Hi, next up is a small toy robot for children of five and up, sold through our own web shop. It drives by itself along a black line on card tiles, reads coloured discs laid on the way and does what each colour means: left, right, straight on or stop. It needs a face whose eyes light in the disc's colour, some music, a big start button and two small ones, and no app. It should look like a chunky little tracked machine. The tiles are 120 mm square, the line is 8 mm wide with curves of 60 mm radius, and card edges can stand 1 mm proud. Crossing a tile should take two seconds at most on fresh cells.

Keep it within 105 mm wide, 120 long and 105 high, and aim for 200 g with cells. It runs at 4.5 V from three AAA cells, behind a door that a child can't open without a tool, and somebody will put them in backwards. Children will hold it back, shove it along and drop it off a table, say 70 cm, and it travels in a plain carton with little padding. Hair and carpet fluff mustn't stop the gears. EN 71 and EN IEC 62115 apply. Returns eat our margin, so our returns desk should be able to change a drive or a circuit board with a screwdriver.

We plan 50,000 a year. It's a cheap toy, so every piece has to earn its place, but it mustn't feel flimsy. The factory we'd use does moulding, blow moulding, stamping, sheet metal, turning, wire work, die cutting, pad printing, sewing and hand assembly, and buys motors, electronics and fasteners from the usual toy suppliers.

## Design

## What the card, the child and the carton ask

Two seconds a tile means 60 mm/s. I estimate 227 g with cells, so the weight is 2.2 N. The hard cases are a wheel held still, a shove by hand, a 70 cm fall (0.227 × 9.81 × 0.7 = 1.6 J) and reversed cells. The underside must also pass card edges 1 mm high.

## Tracks that only look like tracks

| Choice | Taken | Rejected | Why it loses |
|---|---|---|---|
| Running gear | two wheels under fixed track covers, and a skid | running tracks | a 72 mm contact scrubs sideways at both ends in every turn, wears the print and picks up fluff |
| Motors | side by side, each reaching across the robot | end to end | 2 × 27.3 mm of motor, 2 × 12.7 of gears and 2 × 20.6 of wheel and cover make 121 mm; the limit is 105 |
| Gearing | four spur stages | three, about 10:48 each | the case round a 48-tooth wheel on the axle would hang 0.1 mm above the card |
| Line sensors | 15 mm ahead of the axle | 31 mm ahead, in the nose | in a 60 mm curve the line drifts 31²/120 = 8 mm, its whole width |
| Shell | chassis, body and helmet, stacked | left and right halves | the seam would cross visor, start button and chest |

The wheels are 28 mm across and 66 mm apart. Behind them slides a domed skid. The motors and cells lie mostly behind the axle, which keeps the skid loaded. Everything else clears the card by 2 mm.

## A drive that can be held still

Each side has a 130-size brushed motor. Three stages of 10:32 and one of 10:34, module 0.5, give 3.2³ × 3.4 = 111:1. At 6,800 rpm the wheel turns at 61 rpm, or 89 mm/s unloaded.

| At one wheel | Torque |
|---|---|
| Climbing a 1 mm edge: 1.1 N × 5.2 mm | 6 mN m |
| Tyre slips on card, friction 0.8: 0.8 × 1.1 N × 14 mm | 12 mN m |
| Motor at its rating: 0.5 mN m × 111 × 0.65 | 36 mN m |
| Clutch slips | 50 mN m |
| Motor stalled, estimated | 100 mN m |

So the tyre slips first in normal driving, and the clutch works only when a hand, a fall or a jam holds or turns the wheel. It sits in the third gear: sprung arms on an acetal pinion ride in 24 ripples inside a PA6 wheel. At slip the last teeth carry 0.05 / 0.0085 = 5.9 N, an estimated 25 MPa. Without the clutch, a held wheel would double that, and a shove with the hand pressing down could go further.

The axle runs in greased plastic bores. With 1.1 N on the overhung wheel and 5.9 N at the output gear's teeth, the outer bore carries about 1.7 + 3.5 = 5.2 N on 3 × 5.15 mm, 0.34 MPa. The shorter inner bore carries up to 0.6 + 2.4 = 3 N on 2 × 2.5 mm, 0.6 MPa. Both are little against ABS's strength of about 40 MPa, so no bought bearing is drawn; wear is to be tested, and bores that wear out would need bushes. Closed cases hold the grease in and keep hair off the teeth.

## Seeing an 8 mm line

Two infrared sensors sit 10.8 mm apart, so each looks 1.4 mm outside the line's edge. The colour sensor and its white lamp lie between them, in separate wells of a black shroud. Their board is 5.6 mm above the card.

## A face behind one dark visor

A smoked 1.2 mm visor covers a black baffle. Behind it, one milky lens forms a cup over each eye's red, green and blue lamps. Black film discs leave a ring and a pupil to shine. The visor needs no screws: helmet, baffle and body shut it in, and two pegs locate it.

The buttons press bought switches through rubber pads. Each lands on a stop after 0.6 mm, so the stop, not the switch's plunger, takes the weight of a fist or a carton, and 0.4 mm of free lift keeps tolerances from holding it down.

## Cells, backwards included

The three cells lie across the robot in a bay under the main board. Their contacts are rigid plates; coil springs take up cell lengths of 43.5 to 44.5 mm. Each has a rate of 79,000 × 0.35⁴ / (8 × 3.05³ × 4) = 1.3 N/mm and is squeezed 2.1 to 3.1 mm, so it presses with 2.7 to 4 N. A small board carries a resettable fuse, a guard against reversed cells and the power switch. The cells' two wires plug into it: soldered in, they would keep the returns desk from changing it with a screwdriver. With its plug in, the socket stands 9.8 mm high; the motors' cradles hang 17.8 mm above the board, which leaves 8 mm for the wires to bend. The door hooks in by two tongues and shuts with a captive M2.5 screw.

## Pieces for 50,000 a year

At this volume moulds pay for themselves, so shape detail is nearly free and extra pieces are not.

| Pieces | Material | Process | What it asks of the shape |
|---|---|---|---|
| Chassis, body shell, helmet, battery door, chest panel, buttons | ABS | injection moulding | walls of about 1.1 to 1.9 mm, draft; a slide each side for the body's track bosses |
| Track covers, side plates | ABS | injection moulding | drawn along the axle; handed pairs |
| Gear cases and covers | ABS | injection moulding | all bores parallel to the shafts |
| Baffle, shroud, speaker strap, wheel hubs | ABS | injection moulding | straight draw |
| Visor; eye lens | PC, smoked; milky | injection moulding | gates on hidden edges |
| Irises | PET film | die cutting | seat curved one way only |
| Pinions, middle and output gears, skid | acetal | injection moulding | gear gates clear of running faces |
| Clutch gear | PA6 | injection moulding | unlike its acetal partner, for wear |
| Tyres | TPE | injection moulding | stripped off the core |
| Axles | C10C steel, nickel | cold heading, knurling; to be bought in, as the factory lists no heading | shoulders stop gear and wheel |
| Contacts; cell springs | DC01; spring steel, nickel | stamping; coiling | tags bent over; springs crimped on collars |
| Five circuit boards | FR4 | etched, placed, reflowed | leads soldered in beforehand; sockets on the main board, and one on the switch board |

Motors, gear pins, speaker, switches, sockets, pads, screws, nut and washer are bought.

## Seven plugs and four screws

Leads from power, motors, speaker, sensors, eyes and buttons plug into the main board, and the cells' lead into the switch board. No two take the same plug: the cells' has two poles 2.5 mm apart, the others a pitch of 1.5 or 2 mm. The lower leads run in a channel on the battery bay; the head's leads fold between two ribs, with slack to lay the body beside the chassis.

The drives are built and greased first, then screwed together as one box. Face, buttons and button board go into the upturned helmet, which is screwed to the body before the tracks go on. The chassis takes contacts, sensors, switch board and speaker, then the drives, then the main board. The cells' lead is soldered to its contacts and plugged in before the drives cover it. The body closes over it with four screws from below, the rear two reached through the empty battery bay.

## Check against the brief

| Target | Verdict |
|---|---|
| 105 × 120 × 105 mm | met: 94 × 106 × 94 |
| 200 g with cells | missed: 227 g estimated, to be weighed; cells and motors take 68 g, so the other 159 g would have to shrink by a sixth, at the cost of stiffness and strength in a fall. Will the buyer take 227 g instead? |
| Tile in 2 s, fresh cells | straight on, met by calculation: about 78 mm/s at the tyre's grip limit, 1.5 s; round a curve, with the outer wheel on a 93 mm radius, 94 / (78 × 60 / 93) = 1.9 s, a thin margin to be tested; if it runs over, the gear ratio must come down |
| 1 mm card edges | clearance met: 2 mm, 1.4 at the toe with the skid on an edge; climbing to be tested |
| Following line and discs, eye colours, music | to be tested; the controller's program is still to be written |
| Held or shoved | to be tested: slip torque depends on grease and wear |
| 70 cm fall, carton | to be tested; ribs in the body back the gear covers |
| Hair and fluff | gears enclosed; to be tested |
| Door needs a tool | met: a cross-recessed M2.5 screw must be undone first |
| Reversed cells | guard fitted; to be tested |
| EN 71, EN IEC 62115 | to be tested |
| Screwdriver service | met for all five boards and for the drives, which share a plug and are changed as a pair; the power switch's board lies under the drives, and its cell plug costs one more connector |
| Low cost | not costed: moulds, pieces and assembly must be priced before release |
| Not flimsy | to be judged on moulded samples |

Some weak spots stay open. Nothing rolls ahead of the wheels, so hard braking can tip the robot about 3.5° until its front touches; the controller's program must slow it gently. The side plates are glued over the track screws, so tracks and body are changed as one. The gear case walls thin to 0.9 mm where they are dished for gate marks, and must be thickened if they crack there in a fall. The press fits leave plastic strained by 1 to 1.4% for good, which needs an ageing test with the grease on; if the ABS cases or hubs craze, their fits must be eased.

The model that follows still has the walls that make 227 g, and I won't release it until the buyer has answered on weight, since thinner walls would alter most of the moulds.

design.py (build123d, millimetres) builds the pieces and their assembly, and ends with product, the parts list, where each made piece names the folder of its shop programs. Its other words: bodies: what moves as one, the first standing still; joins: how the copies of a body hold; joints: a tree, each at 0 in the pose drawn; flexible: thin and springy; couples: gears, screws, belts and cables; rolls: how it runs on the floor; cables: drawn only; order: each copy with the way it comes from, and how far; show: about six seconds of the product at work; along: threaded on before the wire is fixed; yearly: how many are made in a year; spec: the ratings, loads, sizes and flows of such a product; turn: leaves its place by turning; drives: what moves each axis. Part 1 of 3:

FILE: design.py
"""A line-following toy robot. It faces -y; +x is its left side."""
import math
from functools import cache

from build123d import *


WALL = 1.5  # shells
RIB = 1.2  # ribs and inner walls
DRAFT, LONG_DRAFT = 1, 0.6  # degrees: on walls, ribs and posts; on the towers, the battery bay and core pins
SHUT_OFF = 4  # degrees: where a mould's cavity shuts on its core
WALL_R, RIB_R, BOSS_R = WALL / 2, RIB / 2, 0.5  # in inside corners: of shells; of inner walls and towers; at the roots of ribs and bosses
PLAY = 0.15  # between mouldings that go together or run
LEAD_IN = 0.3  # at the mouth of a bore
PRESS = 0.02  # steel in a plastic bore of 2 is this much oversize: a lasting strain of 1%
SIDES = (1, -1)  # left, right


def polar(start, length, angle):
    return start[0] + length * math.cos(math.radians(angle)), start[1] + length * math.sin(math.radians(angle))


# The egg that body, visor and helmet share. Control rows: z, nose y, tail y, half width, y of the widest place, fullness in front, fullness behind
SEAM_Z = 17
EGG = [
    (SEAM_Z, -51, 54.5, 30, 23, 3.8, 4.2),
    (40, -47, 54, 29.7, 23, 3.1, 4),
    (57, -49, 54, 28, 23, 1.5, 2.8),
    (70, -32, 52, 31, 21, 1.4, 2.6),
    (75.5, -15, 47.5, 30, 16, 4.5, 2.2),
    (91.5, -2, 35, 16.5, 12, 3, 1.8),
    (91.5, 17, 17, 0, 17, 2, 2),
]
PROW, PROW_Z, PROW_HIGH, PROW_HALF = 1, 59, 9, 10  # the ridge down the middle of chin and visor
SHELL_PLAY = 0.1  # between egg and helmet
HELMET_OUT = 2  # the helmet stands this far proud of the egg
HELMET_EDGE = [(-60, 54.5), (-43, 55.4), (-31, 57.4), (-19, 60.2), (-9, 63.4), (3, 66.5), (15, 68), (27, 68.3)]  # y, z
HELMET_TAIL = 50.4
HELMET_LAP = 1.7  # over the body's top edge
DECK_Z, DECK_Y = HELMET_EDGE[-1][1] + HELMET_LAP, 28.5  # the shelf across the back of the body
SILL = [(-60, 58.6), (-41, 58.9), (-33, 59.5), (-22, 61.5), (-12, 64.5)]  # y, z: the lower edge of the visor's opening
BROW_Y, BROW_Z = -2.5, 73  # where that edge turns up into the brow
BROW_SWEEP, SILL_RISE, VISOR_HALF = 2.5, 0.22, 25  # towards the sides the brow sweeps back and the sill rises
RIM_R = 0.8  # on the helmet's edges
PANEL = [(5.5, 21), (7.3, 25), (8.7, 33), (10.7, 43), (13.7, 56), (15.2, 62)]  # x, z: the edge of the chest panel
PANEL_T, PANEL_R = 1.1, 0.4
PANEL_TOP = 58.2  # its upper corners are cut level behind the helmet: a land for the gate, clear of the visor

# Lower rim and underside. Rows: z, then how far nose, tail and sides lie inside the egg's first row
FLOOR_Z = 2  # ground clearance
TUB_R = 0.6  # on its top edge
TUB = [(FLOOR_Z, 12, 2, 0.5), (10.5, 2.2, 0.4, 0.2), (12.5, 0.3, 0.2, 0.15), (SEAM_Z, 0, 0, 0)]

# Dummy tracks: a band round a toe and a big wheel, as y, z, radius
TOE, HEEL, BIG = (-38.8, 14, 12), (33, 16, 14), (24.5, 32.5, 30.3)
BAND, BAND_R = 1.6, 0.5
TRACK_X, CAMBER = 47, 0.12  # the outer edge leans in as it rises
WEB_X = 30.7
TRACK_INSIDE = [(25, -56), (25.3, -45), (27.8, -31), (29.7, -14), (30.8, 10)]  # x, y: the inner edge follows the body
INSIDE_LEAN, INSIDE_SWEEP = 0.018, 0.35  # as it rises, it moves in and back
TREAD_PITCH, TREAD_FIRST, TREADS, GROOVE = 5.45, -14.5, 34, 1
TREAD_RIM, TREAD_H = 1, 0.4  # the plates stop this far from the outer edge, and stand this proud of it
PLATE_X = 36
ORNAMENT_R, ORNAMENT_H, PETAL_R = 28, 2.6, 0.9
PETAL = [(4, 4, 1.5), (16.5, 8.3, 3.6), (11.7, 11.7, 6.6), (8.3, 16.5, 3.6)]  # one of the wheel's four openings, as circles

# Face and crown
FACE = Plane(origin=(0, -20.5, 74.5), x_dir=(1, 0, 0)).rotated((38, 0, 0))  # square to the middle of the visor
VISOR_T = 1.2
FACE_SKIN = -VISOR_T - PLAY  # baffle and eyes lie this close behind the visor
FACE_BACK, VISOR_TOP = 3.2, 26.3  # visor and baffle end under the helmet: the robot's y; the face's y
EYE_X, EYE_Y, EYE_WIDE, EYE_HIGH, EYE_RING, PUPIL_D = 11, 1.5, 16.5, 17.8, 1.7, 2.5
IRIS_D, IRIS_T, IRIS_PLAY = EYE_HIGH - 2 * EYE_RING, 0.2, 0.2
IRIS_R, IRIS_TILT, IRIS_SHIFT, IRIS_Z = 26, 15, 0.4, -2.8  # its seat is a barrel, which film takes without a crease; it looks outward, and its crown lies outboard of the ring's middle
BUTTON_Y, START_D, SMALL_D, SMALL_X, BUTTON_PLAY = 25, 16, 5, 15, 0.2
KEY_W, KEY_OUT, KEY_H = 1, 0.9, 1.8  # keeps a button from turning
START_R, START_CENTRE, START_EDGE = 24, (18.5, 69.9), 0.8  # the start button's dome: radius; y, z; the radius of its edge
THUMB_R, THUMB_DEEP = 70, 0.8  # the dish in its middle
SMALL_TOP, SMALL_SLOPE, SMALL_TURN = 87.6, 33, 24  # the small buttons' slanted tops
BAFFLE_T, BAFFLE_CHIN, EYE_BOARD_Z, EYE_SCREW_Y, LAMP_X = 1.2, 23, -13.5, 6.7, 9.7
EYE_SCREWS = [(0, EYE_Y + s * EYE_SCREW_Y) for s in SIDES]
VISOR_PEGS, VISOR_PEG_D, VISOR_PEG_Z = [(s * 12.5, 23.4) for s in SIDES], 1.8, -8.5  # under the brow
EAR_Y, EAR_Z, EAR_W, BAFFLE_LAP_W = 10.5, 81, 12.4, 32  # the baffle laps on under the brow, and its ear is screwed up to the helmet
FACE_SCREWS = [(s * 3.5, EAR_Y) for s in SIDES]
BUTTON_BOARD_Z, START_FLANGE_Z, FLANGE_T = 74.2, 85, 1
BUTTON_FLOAT = 0.4  # between a button's flange and its guide, so that no tolerance holds a switch down
PAD_D, PAD_T, BUTTON_STOP = 4, 1, 0.6  # a rubber pad lies between button and switch, and the button lands after this stroke
FIN_R = (6.7, 10.5)  # the start button's four stops reach out towards the board's screws
BUTTON_SCREWS = [(s * 10, BUTTON_Y + t * 10.5) for s in SIDES for t in SIDES]
BRACKET_X, BRACKET_Y, BRACKET_W, BRACKET_H = 22.5, 8, 8.4, 8  # hold the front of the helmet down
HELMET_SCREWS = [(s * x, y) for x, y in ((8, 42), (BRACKET_X, BRACKET_Y)) for s in SIDES]

# Screws in plastic: shank, pilot hole, boss, clearance hole
SCREW_D, PILOT, BOSS, CLEAR = 2.3, 1.8, 4.6, 2.5
SMALL_SCREW_D, SMALL_PILOT, SMALL_BOSS, SMALL_CLEAR = 2, 1.6, 4.2, 2.2
SCREW_L, TRACK_SCREW_L, SMALL_SCREW_L = 8, 6.5, 5
BOARD_T = 1
FLOOR_TOP = FLOOR_Z + WALL
FRONT_TOWERS, FRONT_TOWER_Z = [(s * 17.5, -28) for s in SIDES], 44
REAR_TOWERS, REAR_TOWER_Z = [(s * 17, 37.5) for s in SIDES], 57
WELL_D = 5.2
TRACK_SCREWS, TRACK_SEAT = [(-31.5, 26.7), (11, 53.7), (47.2, 21.9)], 32.3  # y, z at toe, top and heel; x of the bosses' ends
PEG_D, PEG_L, PEG_R, WEB_HOLE, GUSSET_D = 2.5, 2.8, 24.5, 50, 13
PEGS = [polar(BIG, PEG_R, 90 * k) for k in range(4)]

# Drive: four spur stages a side. Places are y, z from the axle; layers are x
AXLE_Y, WHEEL_D, WHEEL_X, WHEEL_W, HUB_D = -6, 28, 30.6, 4.5, 23
AXLE_Z, TYRE_STRETCH = WHEEL_D / 2, 0.022
AXLE_D, JOURNAL_D, AXLE_X, AXLE_L, AXLE_CHAMFER, AXLE_PLAY = 2, 3, 14, 21, 0.3, 0.12  # gear and wheel are pressed up to the journal's shoulders
PIN_D, PIN_L, PIN_END, PIN_PLAY, PIN_BOSS = 1.5, 12, 0.3, 0.1, 3.4
MODULE, SHIFT, BACKLASH, TOPPING, ROOT_R = 0.5, 0.35, 0.1, 0.05, 0.18
SETTLE = 0.05  # the shafts stand this much closer than the pitch circles: the load pushes the gears apart by their play
MIDDLE_TEETH, OUTPUT_TEETH, PINION_TEETH = 32, 34, 10
THIRD_WAY, SECOND_WAY, FIRST_WAY = 75, 37, 80  # degrees from each shaft to the next, from the axle up
MOTOR_WAY = {1: 0, -1: 180}  # the left motor lies behind the right one
SHAFTS_APART = MODULE * (MIDDLE_TEETH + PINION_TEETH) / 2 - SETTLE
THIRD = polar((0, 0), MODULE * (OUTPUT_TEETH + PINION_TEETH) / 2 - SETTLE, THIRD_WAY)
SECOND = polar(THIRD, SHAFTS_APART, SECOND_WAY)
FIRST = polar(SECOND, SHAFTS_APART, FIRST_WAY)
MOTOR_AT = {s: polar(FIRST, SHAFTS_APART, MOTOR_WAY[s]) for s in SIDES}
CASE_X, CASE_IN, COVER_IN, COVER_X, SLEEVE_X, SLEEVE_D = 14.2, 15.4, 25.2, 26.4, 30.2, 5.2
MOTOR_X, MOTOR_END, CRADLE_L, PINION_W, PINION_CAP = 13.7, 0.2, 14, 3.5, 1
GEAR_W, GEAR_L, LAYER, END_PLAY = 1.7, 4.3, 2.1, 0.15
FIRST_X, SECOND_X, THIRD_X = (15.7 + k * LAYER for k in range(3))
OUTPUT_X, OUTPUT_W, OUTPUT_HUB, HUB_BOSS = 22.5, 2.4, 3, 4.2
JOURNAL_X = OUTPUT_X + OUTPUT_W
WEB_R, WEB_SINK = (2.6, 6.2), 0.5  # the wheels' webs are sunk on one side, and the gate lies in the hollow
GATE_R, RELIEF_D, RELIEF = 3.8, 9.6, 0.3  # case and cover are dished where a wheel's gate runs past them: 0.6 off its face

# The third gear is a slip clutch: four arms on the pinion lie in ripples inside the wheel, unstrained until they slip
CLUTCH_WEB, CLUTCH_W, CLUTCH_HUB = 0.9, 1.3, 2.3
RIPPLES, RIPPLE_R, RIPPLE_DEEP, RIPPLE_PLAY = 24, 6, 0.28, 0.03
ARM_R, ARM_T, ARM_ANGLE = 5.1, 0.9, 75
CLUTCH_GATES = {"gear": polar((0, 0), 6.65, 22.5), "pinion": (2.6, 0)}
GEAR_DIMPLE, PINION_DIMPLE = (1, 0.3), (1.6, 0.6)  # each gate is sunk in a dimple: across, deep. The pinion's lies against the wheel's web, and takes the whole vestige
CLUTCH_X, CLUTCH_SLIP = THIRD_X + CLUTCH_WEB, 0.05  # N m at the road wheel, greased; then 30 MPa in an arm, 25 MPa in a tooth of the last stage

PINS = [(FIRST, 11.7, FIRST_X, FIRST_X + GEAR_L), (SECOND, 13, SECOND_X, SECOND_X + GEAR_L), (THIRD, 14.7, THIRD_X - CLUTCH_HUB, JOURNAL_X)]  # place, where the pin starts, where its gear starts and ends
PIN_ROOMS = (0.2, 0.2, 0.02)  # in the cover. The third pin, which bears the load, locates it; the case alone sets the other two
CASE_SCREWS, CASE_DOWELS, DOWEL_D, DOWEL_L = [(-7.4, 16.8), (17.2, 6.2)], [(-4.8, 22.3), (20.9, 11.9)], 1.6, 4.5
CASE_WALL, CASE_NOTCH = 1.1, (13.7, 1.4, -3.7)
COVER_R = BOSS_R + CASE_WALL
TIES, TIE_CUP, TIE_CUP_H = [(13, 39.8), (23.8, 8)], 7, 2  # posts of the left case, screwed into cups on the right one
FEET, FOOT_X, FOOT_W, FOOT_TIP = [(-14, -3), (30.7, 10.3)], 19, 6.5, 2.6  # the undersides of each case's two feet
CHEEK_T, CHEEK_H = 0.95, 6

# Battery bay for three IEC LR03 (AAA) cells: 10.5 across at most, 43.5 to 44.5 long, with a plus button of 0.8 at least
CELL_D, CELL_L, CELL_PITCH, CELL_Y, CELL_Z = 10.3, 44.3, 11.5, 24.1, 8.9
BAY_X, BAY_HALF, BAY_ROOF, BAY_WALL = 24.5, 17, 14.4, 1.3
BAY_TOP = BAY_ROOF + WALL
STRIP_T, DIMPLE_D, DIMPLE_H = 0.3, 3, 0.7
CONTACT_W, CONTACT_FOOT, CONTACT_X, CONTACT_HOLE = 10.4, 4.9, BAY_X - 0.05, 1.5
CONTACT_H, PILOT_DROP = BAY_ROOF - CONTACT_FOOT, 1.7
TAG_W, TAG_ROOT, TAG_R, TAG_L, TAG_ANGLE = 2.8, BAY_TOP + 0.1, 0.5, 3, 45  # each tag is bent over the roof
CONTACTS = {  # end wall, y of its middle, width; then, along its own x, the places of its tag, its dimple and its spring's collar
    "plus": (1, CELL_Y - CELL_PITCH, CONTACT_W, -3.5, 0, None),
    "left bridge": (1, CELL_Y + CELL_PITCH / 2, CONTACT_W + CELL_PITCH, -CELL_PITCH / 2, -CELL_PITCH / 2, CELL_PITCH / 2),
    "right bridge": (-1, CELL_Y - CELL_PITCH / 2, CONTACT_W + CELL_PITCH, 0, CELL_PITCH / 2, -CELL_PITCH / 2),
    "minus": (-1, CELL_Y + CELL_PITCH, CONTACT_W, 0, None, 0),
}
CELLS = [(1, CELL_Y - CELL_PITCH), (-1, CELL_Y), (1, CELL_Y + CELL_PITCH)]  # the side of the plus button, y
SPRING_WIRE, SPRING_D, SPRING_COILS, SPRING_FREE = 0.35, 3.4, 4, 6.2  # within the flat of 4.3 on a cell's minus end; 2.7 N on the shortest cell, 4 N on the longest
SPRING_L = 2 * (CONTACT_X - STRIP_T) - DIMPLE_H - CELL_L
COLLAR_D, COLLAR_H = SPRING_D - 2 * SPRING_WIRE + 0.08, 0.7  # drawn out of the plate, and crimped into the spring's closed end
TONGUE_X, TONGUE_W, DOOR_PLAY = 8, 6, 0.2
DOOR_SCREW_Y, DOOR_EAR_R, DOOR_EAR_Z, DOOR_HEAD_Z = 1.8, 4.1, 6.3, 4.3
RETAINER_D, RETAINER_T, RETAINER_Z = 4, 0.5, DOOR_EAR_Z - 0.7  # a washer that grips the thread and keeps the screw in the door
NUT_AF, NUT_H = 5, 2  # ISO 4032 M2.5

# Boards, sensors, speaker and skid
MAIN_W, MAIN_H, MAIN_Y, MAIN_SLOT = 45, 38, 30, 2.3
MAIN_Z = BAY_TOP + MAIN_H / 2
MAIN_NOTCH, MOTOR_NOTCH = (16.4, 4.2), (5, 3)  # in its lower edge, over the wire channel; in its upper edge, for the motors' wires
CHANNEL_X, CHANNEL_Y, CHANNEL_L, CHANNEL_H = 7.2, 24.5, 22, 3.3  # two walls on the bay's roof; the drives' rear tie is their lid
FENCE_X, FENCE_Z = 11.5, 55  # two ribs under the deck keep the head's leads off the towers
SENSOR_Y, SENSOR_X, SENSOR_Z, SENSOR_BOARD = -21.3, 5.4, 5.6, (27, 12)  # two line sensors straddle the 8 mm line
SENSOR_BOARD_Y = -19.2
SENSOR_PEGS, SENSOR_PEG_HOLE, FINGER_X, FINGER_H = [(s * 11.3, -15.2) for s in SIDES], 1.7, 10.5, 3  # a finger of each gear case holds the board down
SHROUD_W, SHROUD_L = 17.3, 7.8
LIGHT_WELL_L, LINE_WELL, COLOUR_WELL, LAMP_WELL, SEPTUM_H = 4.6, 3.4, (-1.4, 2.4), (1.75, 1.7), 1.6  # the middle wells: x, width
SWITCH_Y, SWITCH_Z, DISH = -8, 10.8, (13, 6.4, 4.7)
SWITCH_BOARD, SWITCH_BOARD_SHIFT, SWITCH_PIN_HOLE, SWITCH_PEG_HOLE = (27, 16), -4, 0.9, 1.5
SWITCH_SCREWS = [(s * 10.8, SWITCH_Y) for s in SIDES]
SPEAKER_Y, SPEAKER_Z, SPEAKER_SQUEEZE, STRAP_Z = -36.9, 12.5, 0.3, 17.5  # the strap squeezes the foam gasket by 30%
STRAP_SCREWS = [(s * 15.5, SPEAKER_Y - 1) for s in SIDES]
SKID_Y, SKID_D, SKID_RIM, SKID_PEG, SKID_TOP, SKID_BARB, SKID_SLIT = 47, 10, 0.6, 3.4, 8, 0.45, 1.1
BUTTON_XS = (0, SMALL_X, -SMALL_X)
SENSOR_HOLES = [(x, SENSOR_BOARD_Y - y) for x, y in SENSOR_PEGS]  # from here on, places are in each board's own plane
SWITCH_HOLES = [(x, SWITCH_Y - y) for x, y in SWITCH_SCREWS]
BUTTON_HOLES = [(x, y - BUTTON_Y) for x, y in BUTTON_SCREWS]
SOCKETS = {  # on the main board: x, y, pitch; no two take the same plug
    "power": (-7.3, -10.8, 2),
    "motors": (-3.2, 5.4, 2),
    "speaker": (6.7, 5.1, 1.5),
    "sensors": (3.7, -11.2, 1.5),
    "eyes": (-7, 16.3, 1.5),
    "buttons": (6.6, 16.3, 1.5),
}
SWITCH_PADS = {"cells": (-9, -7.4, 2.5), "power": (7.5, -7.4, 2.5)}  # rows of holes, for the cells' socket and for the power lead: x, y, pitch
CELL_SOCKET = (7.5, 5.8, 7, 9.8)  # width, depth, height, height with its plug in
CELL_PINS = [(SWITCH_PADS["cells"][0] + s * SWITCH_PADS["cells"][2] / 2, SWITCH_PADS["cells"][1]) for s in SIDES]
SENSOR_PADS, EYE_PADS, BUTTON_PADS = (0, -4.7, 1.5), (EYE_X, EYE_Y + 4.6, 1.5), (0, -10.5, 1.5)
LEADS = {  # the cores of each lead
    "power": ["VBAT", "GND"],
    "motors": ["RIGHT+", "RIGHT-", "LEFT+", "LEFT-"],
    "speaker": ["SPEAKER", "VBAT"],
    "sensors": ["LINE_L", "LAMP", "SCL", "GND", "+5V", "SDA", "LINE_R"],
    "eyes": ["+5V", "RED", "GREEN", "BLUE"],
    "buttons": ["+3V3", "KEYS", "GND"],
}

# Motor, size 130, bought
DC_MOTOR_D = 20.1  # can diameter
DC_MOTOR_FLATS = [15.1]  # thickness over the can's flats; none if it is round
DC_MOTOR_BODY = 25  # length of the can and its end cap
DC_MOTOR_CAP = 5  # length of the end cap
DC_MOTOR_TABS = 3  # length of the terminals behind it
DC_MOTOR_SHAFT = 2  # shaft diameter, round
DC_MOTOR_SHAFT_L = 9  # shaft's end from the front
DC_MOTOR_BOSS = 6.1  # boss round the shaft, diameter
DC_MOTOR_BOSS_H = 1.6  # boss height
DC_MOTOR_REAR = 10  # rear bearing boss, diameter
DC_MOTOR_REAR_H = 2.3  # its height
DC_MOTOR_SHAFT_ALL = 38  # shaft's whole length
DC_MOTOR_TAB_X = 6.6  # terminals from the axis

# Speaker, bought
SPEAKER_D = 23  # outside diameter
SPEAKER_H = 5  # depth over all
SPEAKER_RIM = 1.6  # width of the gasket on the rim
SPEAKER_RIM_H = 1  # gasket thickness
SPEAKER_TRAY = 2.7  # basket depth, rim to floor
SPEAKER_FLOOR = 17  # diameter of the basket's floor
SPEAKER_CUP = 11  # magnet cup diameter
SPEAKER_VENT = 1.6  # vents in the floor

# Slide switch, bought
SLIDE_SWITCH_L = 8.6  # body length along the travel
SLIDE_SWITCH_W = 4.4  # body width
SLIDE_SWITCH_H = 4.5  # body height, along the lever
SLIDE_SWITCH_TURN = 0  # 0: lever up from the board, 90: lever level with the board
SLIDE_SWITCH_MID = 2.25  # height of the body's middle above the board
SLIDE_SWITCH_LEVER = 4  # how far the lever stands out
SLIDE_SWITCH_LEVER_X = 2  # lever size along the travel
SLIDE_SWITCH_LEVER_Y = 1.5  # lever size across
SLIDE_SWITCH_TRAVEL = 2  # travel from one position to the next
SLIDE_SWITCH_WAYS = 2  # positions
SLIDE_SWITCH_PINS = [[-2, 0], [0, 0], [2, 0]]  # pins' places on the board, x and y
SLIDE_SWITCH_PEGS = [-4.1, 4.1]  # x of the frame's solder legs, if it has them
SLIDE_SWITCH_PIN = 0.6  # pin width

# Tactile switch, bought
TACT_SWITCH_W = 6  # body, both ways
TACT_SWITCH_H = 5  # height of the button's top over the board
TACT_SWITCH_HB = 3.5  # height of the body over the board
TACT_SWITCH_BUTTON = 3.5  # button diameter
TACT_SWITCH_RIM = 5  # height of the button's round part; below H if a square head for a cap stands on it
TACT_SWITCH_SQ = 0.0  # side of the square head, 0 if none
TACT_SWITCH_PX = 8  # terminals apart along x, middle of hole or pad
TACT_SWITCH_PY = 4.5  # terminals apart along y
TACT_SWITCH_LEG = 0.7  # terminal width
TACT_SWITCH_PIN = 0  # terminal length below the board's top, 0 for surface mount
TACT_SWITCH_SPAN = 9  # width over the terminals


def taper(length, angle=DRAFT):
    return abs(length) * math.tan(math.radians(angle))


def side_plane(x, y=0, z=0):
    """A sketch plane seen from the robot's left: its x is the robot's y, its y is up."""
    return Plane(origin=(x, y, z), x_dir=(0, 1, 0), z_dir=(1, 0, 0))


def belt(circles, grow=0):
    """The outline of a belt laid anticlockwise round circles (x, y, radius); a negative radius is a hollow corner."""
    circles = [(Vector(x, y), r + grow) for x, y, r in circles]
    normals = []
    for (a, ra), (b, rb) in zip(circles, circles[1:] + circles[:1]):
        normals.append(math.atan2(b.Y - a.Y, b.X - a.X) - math.acos((ra - rb) / (b - a).length))
    point = lambda k, angle: circles[k][0] + Vector(math.cos(angle), math.sin(angle)) * circles[k][1]
    edges = []
    for k, leave in enumerate(normals):
        arrive = normals[k - 1]
        sweep = (leave - arrive) % math.tau - (math.tau if circles[k][1] < 0 else 0)
        edges.append(Edge.make_three_point_arc(point(k, arrive), point(k, arrive + sweep / 2), point(k, leave)))
        edges.append(Edge.make_line(point(k, leave), point((k + 1) % len(circles), leave)))
    return Wire(edges)


def belted(circles, z0, z1, grow0=0, grow1=0):
    """A solid from z0 to z1 with a belt's outline, grown at each end by so much."""
    return Solid.make_loft([Pos(0, 0, z0) * belt(circles, grow0), Pos(0, 0, z1) * belt(circles, grow1)], ruled=True)


def section_point(row, angle):
    """A point of a level section; the angle runs from the nose round the left side to the tail."""
    z, nose, tail, half, widest, front, rear = row
    across, along = math.sin(angle), -math.cos(angle)
    fullness, reach = (rear, tail - widest) if along > 0 else (front, widest - nose)
    size = (abs(across) ** fullness + abs(along) ** fullness) ** (-1 / fullness)
    return Vector(half * across * size, widest + reach * along * size, z)


def section(point):
    """A closed section through point(angle), in a left and a right half."""
    step, count = 1e-4, 24
    angles = [math.pi * k / count for k in range(count + 1)]
    points = [point(a) for a in angles]
    ways = [(point(step) - points[0]) / step, (points[-1] - point(math.pi - step)) / step]
    left = Edge.make_spline(points, ways, parameters=angles, scale=False)
    return Wire([left, left.mirror(Plane.YZ)])


def egg_row(t):
    last = len(EGG) - 1
    return [sum(math.comb(last, k) * t**k * (1 - t) ** (last - k) * row[i] for k, row in enumerate(EGG)) for i in range(7)]


@cache
def egg(out=0.0):
    """The solid egg, grown by out. Its tip lies under the start button."""
    def point(t, angle, level):
        here = section_point(egg_row(t), angle)
        normal = (section_point(egg_row(t), angle + 0.02) - section_point(egg_row(t), angle - 0.02)).cross(section_point(egg_row(t + 0.002), angle) - here).normalized()
        p = here + normal * out
        ridge = PROW * math.exp(-(((here.Z - PROW_Z) / PROW_HIGH) ** 2)) * max(0, 1 - p.X / PROW_HALF) ** 2 * (angle < math.pi / 2)
        return Vector(p.X * (0 < angle < math.pi), p.Y - ridge, p.Z if level is None else level)

    count, tip = 20, 0.985
    levels = {0: SEAM_Z, count: egg_row(tip)[0] + out}
    return Solid.make_loft([section(lambda a: point(tip * k / count, a, levels.get(k))) for k in range(count + 1)])


@cache
def tub(inset=0.0):
    """The solid underside with the lower rim, shrunk by inset."""
    _, nose, tail, half, *rest = EGG[0]
    lift, ease = (inset, 0.35 * inset, 0.25 * inset, 0), (0.45, 1, 1, 1)  # keeps the wall even under the sloping nose
    rows = [(z + up, nose + a + inset * e, tail - b - inset, half - c - inset, *rest) for (z, a, b, c), up, e in zip(TUB, lift, ease)]
    return Solid.make_loft([section(lambda a: section_point(row, a)) for row in rows], ruled=True)


@cache
def under_helmet(up=0.0):
    """All that lies under the helmet's lower edge, raised by up."""
    with BuildPart() as under:
        with BuildSketch(side_plane(0, 0, up)):
            with BuildLine():
                Spline(*HELMET_EDGE, tangents=((1, 0), (1, 0)))
                front, back = HELMET_EDGE[0], HELMET_EDGE[-1]
                Polyline(back, (90, back[1]), (90, -10), (-90, -10), (-90, front[1]), front)
            make_face()
        extrude(amount=60, both=True)
    return under.part


@cache
def visor_opening():
    """The wedge that opens the helmet for the visor."""
    brow, top = (BROW_Y, BROW_Z), (BROW_Y + 1.5, 115)
    with BuildLine() as profile:
        Spline(*SILL, tangents=((1, 0), (1, 0.36)))
        Spline(SILL[-1], brow, tangents=((1, 0.36), (0.04, 1)))
        Polyline(brow, top, (SILL[0][0], top[1]), SILL[0])
    stations = [side_plane(x, BROW_SWEEP * (x / VISOR_HALF) ** 2, SILL_RISE * x) * profile.wire() for x in range(0, 41, 10)]
    left = Solid.make_loft(stations)
    return left.fuse(left.mirror(Plane.YZ))


@cache
def chest(grow=0.0):
    """The chest panel's outline, carried through the front of the egg."""
    edge = [(x + grow, z - grow * (k == 0)) for k, (x, z) in enumerate(PANEL)]
    foot = (edge[0][0] - 2, edge[0][1])
    with BuildPart() as prism:
        with BuildSketch(Plane.XZ.offset(25)):
            with BuildLine():
                Line((0, foot[1]), foot)
                Spline(foot, edge[1], tangents=((1, 0), (0.15, 1)))
                Spline(*edge[1:], tangents=((0.15, 1), (0.26, 1)))
                Line(edge[-1], (0, edge[-1][1]))
                mirror(about=Plane.YZ)
            make_face()
        extrude(amount=35)
    return prism.part


def track_cone(inset, x0=20, x1=50):
    """The band's outline less inset, seen from the side, with its draft."""
    return belted([TOE, HEEL, BIG], x0, x1, -inset - taper(TRACK_X - x0), -inset - taper(TRACK_X - x1))


def track_edge(inset=0):
    """The leaning plane of the band's outer edge."""
    return Plane(origin=(0, FLOOR_Z, TRACK_X - inset), x_dir=(1, 0, 0), z_dir=(0, CAMBER, 1))


def track_inboard(shift=0):
    """All that lies inboard of the band's inner edge."""
    edge = [(y, x + shift) for x, y in TRACK_INSIDE]
    with BuildPart() as inboard:
        with BuildSketch(Plane.XZ.offset(20).shift_origin((-(20 + SEAM_Z) * INSIDE_SWEEP, -20, 20 * INSIDE_LEAN))):
            with BuildLine():
                Spline(*edge, tangents=((1, 0), (1, 0)))
                Polyline(edge[-1], (110, edge[-1][1]), (110, 0), (-110, 0), (-110, edge[0][1]), edge[0])
            make_face()
        extrude(amount=120, dir=(INSIDE_SWEEP, 1, -INSIDE_LEAN))
    return inboard.part


def tread_grooves():
    """Half-round grooves between the tread plates, from under the toe over the top to the heel."""
    path = belt([TOE, HEEL, BIG])
    nose = path.param_at_point((TOE[0] - TOE[2], TOE[1], 0))
    grooves = []
    for k in range(TREADS):
        at = (nose - (TREAD_FIRST + k * TREAD_PITCH) / path.length) % 1
        p, way = path @ at, path % at
        inward, end = Vector(-way.Y, way.X), TRACK_X - CAMBER * (p.Y - FLOOR_Z) - TREAD_RIM / 2
        tip, root = (p + inward * taper(TRACK_X - x) + Vector(0, 0, x) for x in (end, end - 24))
        grooves.append(Solid.make_cone(GROOVE / 2 - 0.12, GROOVE / 2 + 0.12, (root - tip).length, Plane(tip, x_dir=(root - tip).cross(way), z_dir=root - tip)))
    return grooves


def petals(z0, z1, grow0, grow1):
    return [Pos(*BIG[:2]) * Rot(0, 0, 90 * k) * belted(PETAL, z0, z1, grow0, grow1) for k in range(4)]


def rods(places, z0, z1, d):
    """Plain cylinders from z0 to z1."""
    return [Solid.make_cylinder(d / 2, abs(z1 - z0), Plane((x, y, min(z0, z1)))) for x, y, *_ in places]


def posts(places, root, tip, d, angle=DRAFT):
    """Round posts that taper from root to a diameter d at tip."""
    return [Solid.make_cone(d / 2 + taper(tip - root, angle), d / 2, abs(tip - root), Plane((x, y, root), z_dir=(0, 0, tip - root))) for x, y, *_ in places]


def cored(places, mouth, end, d):
    """Holes that core pins leave, of diameter d half way in."""
    return posts(places, mouth, end, d - taper(end - mouth, LONG_DRAFT), LONG_DRAFT)


def bores(places, mouth, end, d, lead=LEAD_IN):
    """Plain holes with a lead-in at the mouth."""
    return [hole + cone for hole, cone in zip(rods(places, mouth, end, d), posts(places, mouth, mouth + math.copysign(lead, end - mouth), d, 45))]


def slab(x, y, wide, long, root, tip, angle=DRAFT):
    """A block that tapers from root to wide x long at tip."""
    more = 2 * taper(tip - root, angle)
    return Solid.make_loft([Wire.make_rect(wide + m, long + m, Plane((x, y, z))) for z, m in ((root, more), (tip, 0))], ruled=True) if angle else Solid.make_box(wide, long, abs(tip - root), Plane((x - wide / 2, y - long / 2, min(root, tip))))


def rooted(solids, z, r):
    """Solids that stand on the level z, or hang from it, each with a fillet round its root."""
    filleted = []
    for solid in solids:
        box = solid.bounding_box()
        level = Plane((0, 0, z), z_dir=(0, 0, box.center().Z - z))
        based = solid + slab(box.center().X, box.center().Y, box.size.X + 4 * r, box.size.Y + 4 * r, z, z - level.z_dir.Z, 0)
        root = based.faces().filter_by_position(Axis.Z, z - 0.01, z + 0.01)[0].inner_wires()[0]
        filleted.append(based.fillet(r, root.edges()).split(level))
    return filleted


def rounded(solid, end, r):
    """A solid with a fillet round its lowest (0) or highest (-1) face: cut out of a piece, it leaves a round inside corner."""
    return solid.fillet(r, solid.faces().sort_by(Axis.Z)[end].edges())


def stadium(half, y, r):
    return [(-half, y, r), (half, y, r)]


def crosswise(solids, side):
    """Solids drawn on a side plane, set on that side of the robot."""
    return [side_plane(0) * (s if side > 0 else s.mirror(Plane.XY)) for s in solids]


# Shells


def track_pilots(side):
    return crosswise(cored(TRACK_SCREWS, TRACK_SEAT, TRACK_SEAT - TRACK_SCREW_L, PILOT), side)


def body_room(less=0):
    """All that lies under the body's top edge, which rises to the deck at the brackets."""
    return under_helmet(HELMET_LAP - less) + slab(0, BRACKET_Y, 70, BRACKET_W - 2 * less, DECK_Z - BRACKET_H, DECK_Z - less)


def make_body_shell():
    skin = egg(-WALL / 2)
    deck = lambda front: slab(0, front + 20, 70, 40, DECK_Z - WALL, DECK_Z + 1, 0) & skin
    with BuildPart() as shell:
        add(egg())
        add(egg(-WALL) - (chest(RIB) - egg(-PANEL_T - RIB)), mode=Mode.SUBTRACT)  # the wall steps in behind the chest panel
        add(deck(MAIN_Y + BOARD_T / 2))
        fillet(shell.edges(Select.NEW).group_by(Axis.Z)[0], WALL_R)  # it ends in the ribs over the main board
        add(deck(DECK_Y))
        under_deck = [
            *posts(REAR_TOWERS, DECK_Z - 1, REAR_TOWER_Z, BOSS),
            *[slab(s * (MAIN_W / 2 + 2), MAIN_Y + BOARD_T / 2, 11, RIB, DECK_Z - 1, BAY_TOP + MAIN_H + 0.4) for s in SIDES],  # hold the main board down
            *[slab(s * FENCE_X, DECK_Y + 15, RIB, 28, DECK_Z - 1, FENCE_Z, LONG_DRAFT) for s in SIDES],
        ]
        add([feature & skin for feature in under_deck])
        fillet(shell.edges(Select.NEW), BOSS_R)
        inside = [
            *[slab(s * (BRACKET_X + 2), BRACKET_Y, 10, BRACKET_W + 1, DECK_Z - WALL, DECK_Z + 1, 0) for s in SIDES],
            *[slab(s * (BRACKET_X + 3.5), BRACKET_Y + t * (BRACKET_W - RIB) / 2, 8, RIB, DECK_Z - 1, DECK_Z - BRACKET_H) for s in SIDES for t in SIDES],  # the brackets' gussets
            *posts(FRONT_TOWERS, DECK_Z, FRONT_TOWER_Z, BOSS),
            *[slab(x * 1.3, y, 7, RIB, DECK_Z, FRONT_TOWER_Z + 1) for x, y in FRONT_TOWERS],  # tie the front bosses to the wall
            *[slab(s * (COVER_X + 2.6), AXLE_Y + FIRST[0] + 7.5, 4, RIB, DECK_Z, AXLE_Z + SECOND[1], LONG_DRAFT) for s in SIDES],  # back the gear covers in a fall
        ]
        add([feature & skin for feature in inside])
        add(body_room(), mode=Mode.INTERSECT)
        add(chest(PLAY) - egg(-PANEL_T), mode=Mode.SUBTRACT)
        for side in SIDES:
            add([boss - skin for boss in crosswise(posts(TRACK_SCREWS, 22, TRACK_SEAT, BOSS), side)])
            fillet(shell.edges(Select.NEW), BOSS_R)
            add(track_pilots(side), mode=Mode.SUBTRACT)
        add(cored(FRONT_TOWERS, FRONT_TOWER_Z, FRONT_TOWER_Z + 11, PILOT) + cored(REAR_TOWERS, REAR_TOWER_Z, DECK_Z - WALL, PILOT), mode=Mode.SUBTRACT)
        add(rods(HELMET_SCREWS, DECK_Z - WALL, DECK_Z, CLEAR), mode=Mode.SUBTRACT)
    return shell.part


def edges_between(half, *solids):
    """The edges of a left half along which the solids' skins meet."""
    return [edge for edge in half.edges() if (edge @ 0.5).X > 1 and max(solid.shell().distance_to(edge @ 0.5) for solid in solids) < 0.02]


def make_chest_panel():
    with BuildPart() as panel:
        add(egg())
        add(chest(), mode=Mode.INTERSECT)
        split(bisect_by=Plane.YZ)
        fillet(edges_between(panel, egg(), chest()), PANEL_R)
        mirror(about=Plane.YZ)
        add(egg(-PANEL_T), mode=Mode.SUBTRACT)
        add(under_helmet(HELMET_LAP), mode=Mode.INTERSECT)  # its top is caught behind the helmet's chin
        split(bisect_by=Plane.XY.offset(PANEL_TOP), keep=Keep.BOTTOM)
    return panel.part


def button_key(d, flange):
    """The rib on the -x side of a button of diameter d, standing on its flange."""
    return slab(-d / 2, 0, 2 * KEY_OUT, KEY_W, flange, flange + KEY_H)


def key_slot(d, mouth):
    """The key's slot in the button's guide, flared at its mouth."""
    size = (-d / 2 - 4 * PLAY, 0, 2 * KEY_OUT + 8 * PLAY, KEY_W + 2 * PLAY)
    return slab(*size, mouth, mouth + KEY_H + 2 * PLAY) + slab(*size, mouth, mouth + 0.7, 30)


def make_helmet():
    skin, crown = egg(HELMET_OUT / 2), 96
    start, small = [(0, BUTTON_Y)], [(s * SMALL_X, BUTTON_Y) for s in SIDES]
    start_guide, small_guide = START_FLANGE_Z + BUTTON_FLOAT, BUTTON_Z + FLANGE_T + BUTTON_FLOAT
    with BuildPart() as helmet:
        add(egg(HELMET_OUT))
        add([visor_opening(), under_helmet()], mode=Mode.SUBTRACT)
        split(bisect_by=Plane.YZ)
        for other in (visor_opening(), under_helmet()):
            fillet(edges_between(helmet, egg(HELMET_OUT), other), RIM_R)
        mirror(about=Plane.YZ)
        add(egg(SHELL_PLAY), mode=Mode.SUBTRACT)
        inside = posts(start, crown, start_guide, START_D + 2 * RIB + 0.4) + posts(small, crown, small_guide, SMALL_D + 2 * RIB + 0.2)  # button guides
        inside += posts(BUTTON_SCREWS, crown, BUTTON_BOARD_Z, SMALL_BOSS) + posts(HELMET_SCREWS, crown, DECK_Z, BOSS) + posts(FACE_SCREWS, crown, EAR_Z, BOSS)
        add([feature & skin for feature in inside])
        for places, mouth, d in ((start, start_guide, START_D + BUTTON_PLAY), (small, small_guide, SMALL_D + BUTTON_PLAY / 2)):
            add(posts(places, mouth, crown, d) + posts(places, mouth, mouth + 1, d, 30), mode=Mode.SUBTRACT)
        add([START_AT * key_slot(START_D, start_guide - BUTTON_Z), *[at * key_slot(SMALL_D, small_guide - BUTTON_Z) for at in SMALL_AT]], mode=Mode.SUBTRACT)
        for x, y in BUTTON_SCREWS:
            add(cored([(x, y)], BUTTON_BOARD_Z, BUTTON_BOARD_Z + (13.3 if y < BUTTON_Y else 9.3), SMALL_PILOT), mode=Mode.SUBTRACT)
        for x, y in HELMET_SCREWS:
            add(cored([(x, y)], DECK_Z, DECK_Z + (9 if y < BUTTON_Y else 7.2), PILOT), mode=Mode.SUBTRACT)
        add(cored(FACE_SCREWS, EAR_Z, EAR_Z + 9.8, PILOT), mode=Mode.SUBTRACT)
        split(bisect_by=Plane.XZ.offset(-HELMET_TAIL))  # a land for the gate
    return helmet.part


def bay_room(grow=0):
    return slab(0, CELL_Y, 2 * (BAY_X + grow), 2 * (BAY_HALF + grow), FLOOR_Z - 1, BAY_ROOF + grow, LONG_DRAFT)


def underside_rooms(grow=0):
    """What is sunk into the chassis from below: screw wells, the switch's dish and the room of the door's ear."""
    rooms = posts(FRONT_TOWERS, FLOOR_Z - 1, FRONT_TOWER_Z - WALL + grow, WELL_D + 2 * grow, LONG_DRAFT)
    rooms += posts(REAR_TOWERS, BAY_ROOF - 0.5, REAR_TOWER_Z - WALL + grow, WELL_D + 2 * grow, LONG_DRAFT)
    rooms.append(belted(stadium((DISH[0] - DISH[1]) / 2, SWITCH_Y, DISH[1] / 2), FLOOR_Z - 1, DISH[2] + grow, grow + 0.3, grow))
    ear = DOOR_EAR_R + DOOR_PLAY
    rooms.append(belted([(0, DOOR_SCREW_Y, ear), (0, CELL_Y - BAY_HALF + 1, ear)], FLOOR_Z - 1, DOOR_EAR_Z + grow, grow + 0.1, grow))
    return rooms


def tag_place(name):
    side, y, _, tag, *_ = CONTACTS[name]
    return side, y - side * tag


def tongue_windows(grow=0):
    """They widen upward, so that the steel that forms them shuts on a slope."""
    return [slab(s * TONGUE_X, CELL_Y + BAY_HALF + 1.1, TONGUE_W + 0.5 + grow, 2.4 + grow, BAY_TOP + 1, FLOOR_TOP - grow, SHUT_OFF) for s in SIDES]


def axle_notches(grow=0):
    """They take the gear covers' sleeves, and so set the drives square."""
    sleeve = SLEEVE_D / 2 + PLAY + grow
    return [n for s in SIDES for n in crosswise([belted([(AXLE_Y, AXLE_Z, sleeve), (AXLE_Y, AXLE_Z + 8, sleeve + 0.8)], COVER_X, 33)], s)]

def make_chassis():
    feet = [((s * FOOT_X, AXLE_Y + y), AXLE_Z + z) for s in SIDES for y, z in FEET]
    outer, speaker, sunk = tub(WALL / 2), [(0, SPEAKER_Y)], FLOOR_Z + 1
    with BuildPart() as chassis:
        add(tub())
        fillet(chassis.faces().sort_by(Axis.Z)[-1].edges(), TUB_R)
        add(rounded(tub(WALL), 0, WALL_R), mode=Mode.SUBTRACT)
        above_floor = outer + slab(0, 0, 50, 96, SEAM_Z - 1, 70, 0)
        front = rooted(posts(FRONT_TOWERS, FLOOR_TOP, FRONT_TOWER_Z, WELL_D + 2 * RIB, LONG_DRAFT), FLOOR_TOP, RIB_R) + posts(STRAP_SCREWS, FLOOR_Z, STRAP_Z, BOSS)
        front.append(posts(speaker, FLOOR_Z, SPEAKER_Z, SPEAKER_D - 0.4)[0] - posts(speaker, SPEAKER_Z, FLOOR_Z, SPEAKER_D - 3.2)[0])  # the speaker's seat
        for turn in (55, 125, 215, 325):  # lugs that centre the speaker
            lug = slab(SPEAKER_D / 2 + 0.3, 0, 2.2, RIB, FLOOR_Z, SPEAKER_Z + 1.5) - slab(0, 0, SPEAKER_D + 0.2, 4, SPEAKER_Z, SPEAKER_Z + 2, 0)
            front.append(Pos(*speaker[0]) * Rot(0, 0, turn) * lug)
        add([feature & above_floor for feature in front])
        add(rooted([slab(0, CELL_Y, 2 * (BAY_X + BAY_WALL) - 0.2, 2 * (BAY_HALF + BAY_WALL) - 0.2, FLOOR_TOP, BAY_TOP, LONG_DRAFT)], FLOOR_TOP, RIB_R))
        add(rooted(posts(REAR_TOWERS, BAY_TOP, REAR_TOWER_Z, WELL_D + 2 * RIB, LONG_DRAFT), BAY_TOP, BOSS_R))
        add(underside_rooms(BAY_WALL)[-2].split(Plane.XY.offset(sunk)))
        add(rooted([belted([(0, DOOR_SCREW_Y, DOOR_EAR_R), (0, CELL_Y - BAY_HALF, DOOR_EAR_R)], FLOOR_TOP, DOOR_EAR_Z + WALL, 1.6, 1.5)], FLOOR_TOP, BOSS_R))
        with BuildSketch(Plane.XY.offset(DOOR_EAR_Z + WALL)):  # the door nut's cage; the switch board is its lid
            with Locations((0, DOOR_SCREW_Y)):
                RegularPolygon(NUT_AF / 2 + RIB, 6, major_radius=False)
                RegularPolygon(NUT_AF / 2 + 0.1, 6, major_radius=False, mode=Mode.SUBTRACT)
        extrude(amount=SWITCH_Z - DOOR_EAR_Z - WALL - PLAY)
        for place, top in feet:
            root = FLOOR_TOP if place[1] < 0 else BAY_TOP
            add(rooted(posts([place], root, top, BOSS), root, BOSS_R))
        add(rooted(posts(SWITCH_SCREWS, FLOOR_TOP, SWITCH_Z, SMALL_BOSS) + posts([(0, SKID_Y)], FLOOR_TOP, SKID_TOP, SKID_PEG + 2.4), FLOOR_TOP, BOSS_R))
        add(posts(SENSOR_PEGS, sunk, SENSOR_Z, SENSOR_PEG_HOLE + 1.1) + pegs(SENSOR_PEGS, SENSOR_Z, SENSOR_Z + BOARD_T + 0.8, SENSOR_PEG_HOLE - PLAY))
        for s in SIDES:  # guides for the main board, and the wire channel's walls
            slot = (s * (MAIN_W / 2 - 2), MAIN_Y + BOARD_T / 2, 4.5, BOARD_T + 0.25)
            add(rooted([slab(s * (MAIN_W - MAIN_SLOT + 1.6) / 2, slot[1], MAIN_SLOT + 1.6, 4, BAY_TOP, MAIN_Z, LONG_DRAFT)], BAY_TOP, BOSS_R))
            add(slab(*slot, MAIN_Z, BAY_TOP, LONG_DRAFT), mode=Mode.SUBTRACT)  # its draft leads the board in
            add(slab(s * CHANNEL_X, CHANNEL_Y, RIB, CHANNEL_L, BAY_ROOF, BAY_TOP + CHANNEL_H))
        spigot = tub(WALL / 2) + egg(-WALL - PLAY)  # ribs that rise past the seam and locate the body
        ribs = [slab(s * 28, CELL_Y, 5.5, RIB, sunk, SEAM_Z + 2) for s in SIDES] + [slab(s * 12, -48, RIB, 5, sunk, SEAM_Z + 2) for s in SIDES] + [slab(s * 5, 52.5, RIB, 5, sunk, SEAM_Z + 2) for s in SIDES]
        ribs += [slab(s * (COVER_X + 1.55), AXLE_Y + t * 6, 2.4, RIB, sunk, SEAM_Z - 1) for s in SIDES for t in SIDES]  # centre the drives between them
        add([rib & spigot for rib in ribs])
        bay = bay_room()
        bay = bay.fillet(BOSS_R, bay.edges().group_by(Axis.Z)[-1].filter_by(Axis.X))  # its ends stay square, for the contacts to seat
        add([bay, *underside_rooms(), *tongue_windows(), *axle_notches()], mode=Mode.SUBTRACT)
        for s in SIDES:  # ribs between the cells, and lips that guide the contacts and keep a reversed cell off the dimples
            add(rooted([slab(0, CELL_Y + s * CELL_PITCH / 2, 2 * BAY_X - 14, RIB, BAY_ROOF, CELL_Z + 1.5)], BAY_ROOF, BOSS_R))
            add([slab(s * (BAY_X - 0.5), CELL_Y + y, 1.7, w, BAY_ROOF, FLOOR_TOP, LONG_DRAFT) for y, w in ((-BAY_HALF, 2.4), (-s * CELL_PITCH / 2, 3.2), (BAY_HALF, 2.4))])
        add([slab(s * (BAY_X - 0.25), y, 0.5, w + 0.3, FLOOR_TOP, BAY_ROOF, LONG_DRAFT) for s, y, w, *_ in CONTACTS.values()], mode=Mode.SUBTRACT)
        add([slab(s * (BAY_X - 0.5), y, 1, TAG_W + 0.5, BAY_ROOF, BAY_TOP, 0) for s, y in map(tag_place, CONTACTS)], mode=Mode.SUBTRACT)
        with BuildSketch(Plane.XY.offset(FLOOR_Z)):
            with Locations((0, SENSOR_Y)):
                RectangleRounded(SHROUD_W - 0.8, SHROUD_L - 0.8, 0.8)  # the sensors' window
        extrude(amount=WALL, mode=Mode.SUBTRACT)
        add(slab(0, SWITCH_Y, SLIDE_SWITCH_LEVER_X + SLIDE_SWITCH_TRAVEL + 1, SLIDE_SWITCH_LEVER_Y + 1, DISH[2], DISH[2] + 2, 0), mode=Mode.SUBTRACT)
        for x, half in ((0, 7.5), (3, 7), (-3, 7), (6, 5.5), (-6, 5.5)):  # speaker grille
            add(belted([(x, SPEAKER_Y - half + 1, 0.7), (x, SPEAKER_Y + half + 0.5, 0.7)], FLOOR_Z - 1, SPEAKER_Z, 0.12, 0), mode=Mode.SUBTRACT)
        holes = rods(FRONT_TOWERS, FRONT_TOWER_Z - WALL, FRONT_TOWER_Z, CLEAR) + rods(REAR_TOWERS, REAR_TOWER_Z - WALL, REAR_TOWER_Z, CLEAR)
        holes += rods([(0, DOOR_SCREW_Y)], DOOR_EAR_Z, DOOR_EAR_Z + WALL, 2.7) + rods([(0, SKID_Y)], FLOOR_Z, SKID_TOP, SKID_PEG)
        holes += [hole for place, top in feet for hole in cored([place], top, top - 7.5, PILOT)] + cored(STRAP_SCREWS, STRAP_Z, STRAP_Z - 11.5, PILOT)
        holes += cored(SWITCH_SCREWS, SWITCH_Z, FLOOR_TOP, SMALL_PILOT)
        add(holes, mode=Mode.SUBTRACT)
    return chassis.part


def make_battery_door():
    half, back = BAY_HALF - DOOR_PLAY, CELL_Y + BAY_HALF
    with BuildPart() as door:
        with BuildSketch(Plane.XY.offset(FLOOR_Z)):
            with Locations((0, CELL_Y)):
                RectangleRounded(2 * (BAY_X - DOOR_PLAY), 2 * half, 0.8)
            with Locations((0, CELL_Y - half - 2)):
                Rectangle(2 * DOOR_EAR_R, 6)
        extrude(amount=WALL)
        add(posts([(0, DOOR_SCREW_Y)], FLOOR_Z, DOOR_EAR_Z, 2 * DOOR_EAR_R - 0.05))
        add(posts([(0, DOOR_SCREW_Y)], FLOOR_Z, DOOR_HEAD_Z, 5.4) + rods([(0, DOOR_SCREW_Y)], DOOR_HEAD_Z, DOOR_EAR_Z, 2.7), mode=Mode.SUBTRACT)
        add(rods([(0, DOOR_SCREW_Y)], RETAINER_Z, DOOR_EAR_Z, RETAINER_D + 2 * PLAY), mode=Mode.SUBTRACT)
        for s in SIDES:  # tongues that hook over the floor
            with BuildSketch(side_plane(s * TONGUE_X, back, FLOOR_TOP)):
                Polygon((-2, 0), (-DOOR_PLAY, 0), (-DOOR_PLAY, DOOR_PLAY), (1.8, DOOR_PLAY), (1.8, DOOR_PLAY + RIB), (-1, DOOR_PLAY + RIB), align=None)
            extrude(amount=TONGUE_W / 2, both=True)
    return door.part


def make_skid():
    """A dome on a split peg, whose two barbs snap over the top of its boss."""
    rim, peg, catch = FLOOR_Z - SKID_RIM, SKID_PEG / 2 - 0.1, SKID_TOP + 0.2
    with BuildPart() as skid:
        with BuildSketch(Plane.XZ):
            with BuildLine():
                RadiusArc((0, 0), (SKID_D / 2, rim), -(SKID_D**2 / 4 + rim**2) / (2 * rim))
                Polyline((SKID_D / 2, rim), (SKID_D / 2, FLOOR_Z), (peg, FLOOR_Z), (peg, catch), (peg + SKID_BARB, catch), (peg + SKID_BARB, catch + 0.4), (peg - 0.1, catch + 1.5), (0, catch + 1.5), (0, 0))
            make_face()
        revolve(axis=Axis.Z)
        add([slab(s * (SKID_PEG / 2 + 0.6), 0, 2, SKID_D, catch, catch + 2, 0) for s in SIDES], mode=Mode.SUBTRACT)  # flats, to pass the hole
        add(slab(0, 0, SKID_D, SKID_SLIT, FLOOR_Z + 1, catch + 2, 0), mode=Mode.SUBTRACT)
    return skid.part


# Track covers


def wheel_room(x0, x1, grow=0):
    return slab(AXLE_Y, AXLE_Z - 4, WHEEL_D + 2 + 2 * grow, WHEEL_D + 10 + 2 * grow, x0, x1 + grow, SHUT_OFF)


def make_left_track_cover():
    cup = TRACK_SEAT + WALL
    with BuildPart() as track:
        add(track_cone(0))
        add(track_cone(BAND, 19, 51), mode=Mode.SUBTRACT)
        split(bisect_by=track_edge(), keep=Keep.BOTTOM)
        add(track_cone(-1).split(track_edge(TREAD_RIM)) - track_cone(TREAD_H, 19, 51), mode=Mode.SUBTRACT)
        fillet(track.faces().filter_by(track_edge()).sort_by(Axis.Z)[-1].edges(), BAND_R)
        add(tread_grooves(), mode=Mode.SUBTRACT)
        web = rods([BIG], WEB_X, WEB_X + RIB, 2 * BIG[2] - BAND)[0] - rods([BIG], WEB_X, WEB_X + RIB, WEB_HOLE)[0]
        add([web, *rods(PEGS, WEB_X, WEB_X + RIB, PEG_D + 4), rods(TRACK_SCREWS[:1], WEB_X, WEB_X + RIB, GUSSET_D)[0] & track_cone(BAND - 0.3)])
        add(posts(PEGS, WEB_X + 1, PLATE_X, PEG_D + 2.4) + posts(TRACK_SCREWS, WEB_X, cup, BOSS + 3))
        add(rods(PEGS, PLATE_X - PEG_L - 0.1, PLATE_X, PEG_D) + posts(TRACK_SCREWS, WEB_X - 1, TRACK_SEAT, BOSS + 0.25) + rods(TRACK_SCREWS, TRACK_SEAT, cup, CLEAR), mode=Mode.SUBTRACT)
        add([slab(AXLE_Y - WHEEL_D / 2 - 5, FLOOR_Z + BAND + 0.4, RIB, 2.4, 20, PLATE_X), slab(TOE[0] - TOE[2] + BAND + 0.7, TOE[1], 1.8, RIB, 20, PLATE_X)])  # stops behind the side plate's nose
        add([track_inboard(), wheel_room(20, PLATE_X + 0.1)], mode=Mode.SUBTRACT)
    return track.part


def make_left_side_plate():
    face, top = PLATE_X + RIB, PLATE_X + RIB + ORNAMENT_H
    with BuildPart() as plate:
        add(track_cone(BAND + PLAY, PLATE_X, face))
        add(posts([BIG], face, top, 2 * ORNAMENT_R - 0.2, 2))
        fillet(plate.edges().group_by(Axis.Z)[-1], 2)
        add(petals(face, top + 0.1, -0.7, 0.2), mode=Mode.SUBTRACT)
        fillet([edge for rim in plate.faces().sort_by(Axis.Z)[-1].inner_wires() for edge in rim.edges()], PETAL_R)
        add(posts([BIG], PLATE_X, top - RIB, 2 * (ORNAMENT_R - RIB - 0.5), 5)[0] - petals(PLATE_X - 1, top, 0.1, 1.5), mode=Mode.SUBTRACT)  # cored from behind
        add(posts(PEGS, top - 1, PLATE_X, PEG_D + 0.7) + pegs(PEGS, PLATE_X, PLATE_X - PEG_L, PEG_D - PLAY))
        split(bisect_by=Plane.YZ.offset(BIG[0] + ORNAMENT_R), keep=Keep.BOTTOM)  # a land behind the wheel keeps the gate's vestige off the band
    return plate.part


def pegs(places, root, tip, d):
    """Plain pegs with a lead-in at the tip."""
    lead = tip + math.copysign(0.4, root - tip)
    return [peg + point for peg, point in zip(rods(places, root, lead, d), posts(places, lead, tip, d - 2 * taper(0.4, 35), 35))]


def other_hand(part):
    with BuildPart() as right:
        mirror(part, about=Plane.XY)
    return right.part


def make_right_track_cover():
    return other_hand(make_left_track_cover())


def make_right_side_plate():
    return other_hand(make_left_side_plate())


# Face and crown


@cache
def face_egg(out=0.0):
    return egg(out).transform_shape(FACE.forward_transform)


@cache
def face_room():
    """What lies above the body's top edge and ahead of its brackets, along the face's axes."""
    room = slab(0, FACE_BACK - 40, 80, 80, 50, 100, 0) - under_helmet(HELMET_LAP + SHELL_PLAY)
    return room.solid().transform_shape(FACE.forward_transform)


def iris_plane(side):
    """Touches an iris at its pupil; its x runs along the seat's axis."""
    across, out = math.sin(math.radians(IRIS_TILT)), math.cos(math.radians(IRIS_TILT))
    return Plane((side * (EYE_X + IRIS_SHIFT), EYE_Y, IRIS_Z), x_dir=(0, 1, 0), z_dir=(side * across, 0, out))


def barrel(sunk=0):
    """The cylinder that the face of an iris lies on, or one so far under it."""
    return Solid.make_cylinder(IRIS_R - sunk, 2 * EYE_HIGH, Plane((-EYE_HIGH, 0, -IRIS_R), x_dir=(0, 0, -1), z_dir=(1, 0, 0)))


def eye(side, inset):
    """An eye less inset, seen along the face's normal, from the board forward, with draft."""
    def oval(z):
        less = inset + math.copysign(taper(z - IRIS_Z, 2 * DRAFT), z - IRIS_Z)
        return Wire.make_ellipse(EYE_HIGH / 2 - less, EYE_WIDE / 2 - less, Plane((side * EYE_X, EYE_Y, z), x_dir=(0, 1, 0), z_dir=(0, 0, 1)))

    return Solid.make_loft([oval(EYE_BOARD_Z), oval(0)], ruled=True)


def eye_outline():
    return stadium(EYE_X - 0.6, EYE_Y, EYE_HIGH / 2 + 0.8)


def make_visor():
    """One smoked, polished shield. It stands on the body's top edge, shut in between helmet and baffle, and two pegs locate it."""
    with BuildPart() as visor:
        add(face_egg())
        add(face_egg(-VISOR_T), mode=Mode.SUBTRACT)
        add(face_room(), mode=Mode.INTERSECT)
        add([peg & face_egg(-VISOR_T / 2) for peg in pegs(VISOR_PEGS, 0, VISOR_PEG_Z, VISOR_PEG_D)])
        split(bisect_by=Plane.XZ.offset(-VISOR_TOP))  # a land for the gate
    return visor.part


def ear(grow=0):
    """The hollow of a scoop in the baffle's upper edge, whose level floor lies under two bosses of the helmet; grown, the scoop's outside."""
    floor = Plane((0, EAR_Y, EAR_Z - (WALL if grow else 0))).location
    front = FACE.to_local_coords(Vector(0, EAR_Y - BOSS / 2 - 0.5, EAR_Z))
    return slab(0, front.Y + 6, EAR_W + 2 * grow, 12 + 2 * grow, 2, front.Z - 5, 2 * DRAFT).split(Plane(FACE.location.inverse() * floor))


def make_eye_baffle():
    """The black face behind the visor. It carries the eyes, and two screws hold it to the helmet."""
    level = FACE.location.inverse()
    ahead_of = lambda y, wide: level * slab(0, y - 10, wide, 20, DECK_Z + 2, 95, 0)
    scoop = ear(BAFFLE_T) & ahead_of(EAR_Y + BOSS / 2, BAFFLE_LAP_W)
    with BuildPart() as baffle:
        add(face_egg(FACE_SKIN))
        add(face_egg(FACE_SKIN - BAFFLE_T) - scoop, mode=Mode.SUBTRACT)
        add(face_room() + ahead_of(EAR_Y, BAFFLE_LAP_W) + scoop, mode=Mode.INTERSECT)
        forks = [level * belted([(x, y, CLEAR / 2), (x, y + 5, CLEAR / 2 + 0.3)], EAR_Z - WALL - 0.1, EAR_Z + 0.1) for x, y in FACE_SCREWS]
        add([ear(), *forks], mode=Mode.SUBTRACT)
        add([boss & face_egg(FACE_SKIN - BAFFLE_T / 2) for boss in posts(EYE_SCREWS, 0, EYE_BOARD_Z + RIB, BOSS - 0.3)])
        add([eye(s, -PLAY) for s in SIDES] + rods(VISOR_PEGS, 0, VISOR_PEG_Z - 2, VISOR_PEG_D + PLAY) + cored(EYE_SCREWS, EYE_BOARD_Z + RIB, -3.2, PILOT), mode=Mode.SUBTRACT)
        split(bisect_by=Plane.XZ.offset(BAFFLE_CHIN), keep=Keep.BOTTOM)  # a land for the gate
    return baffle.part
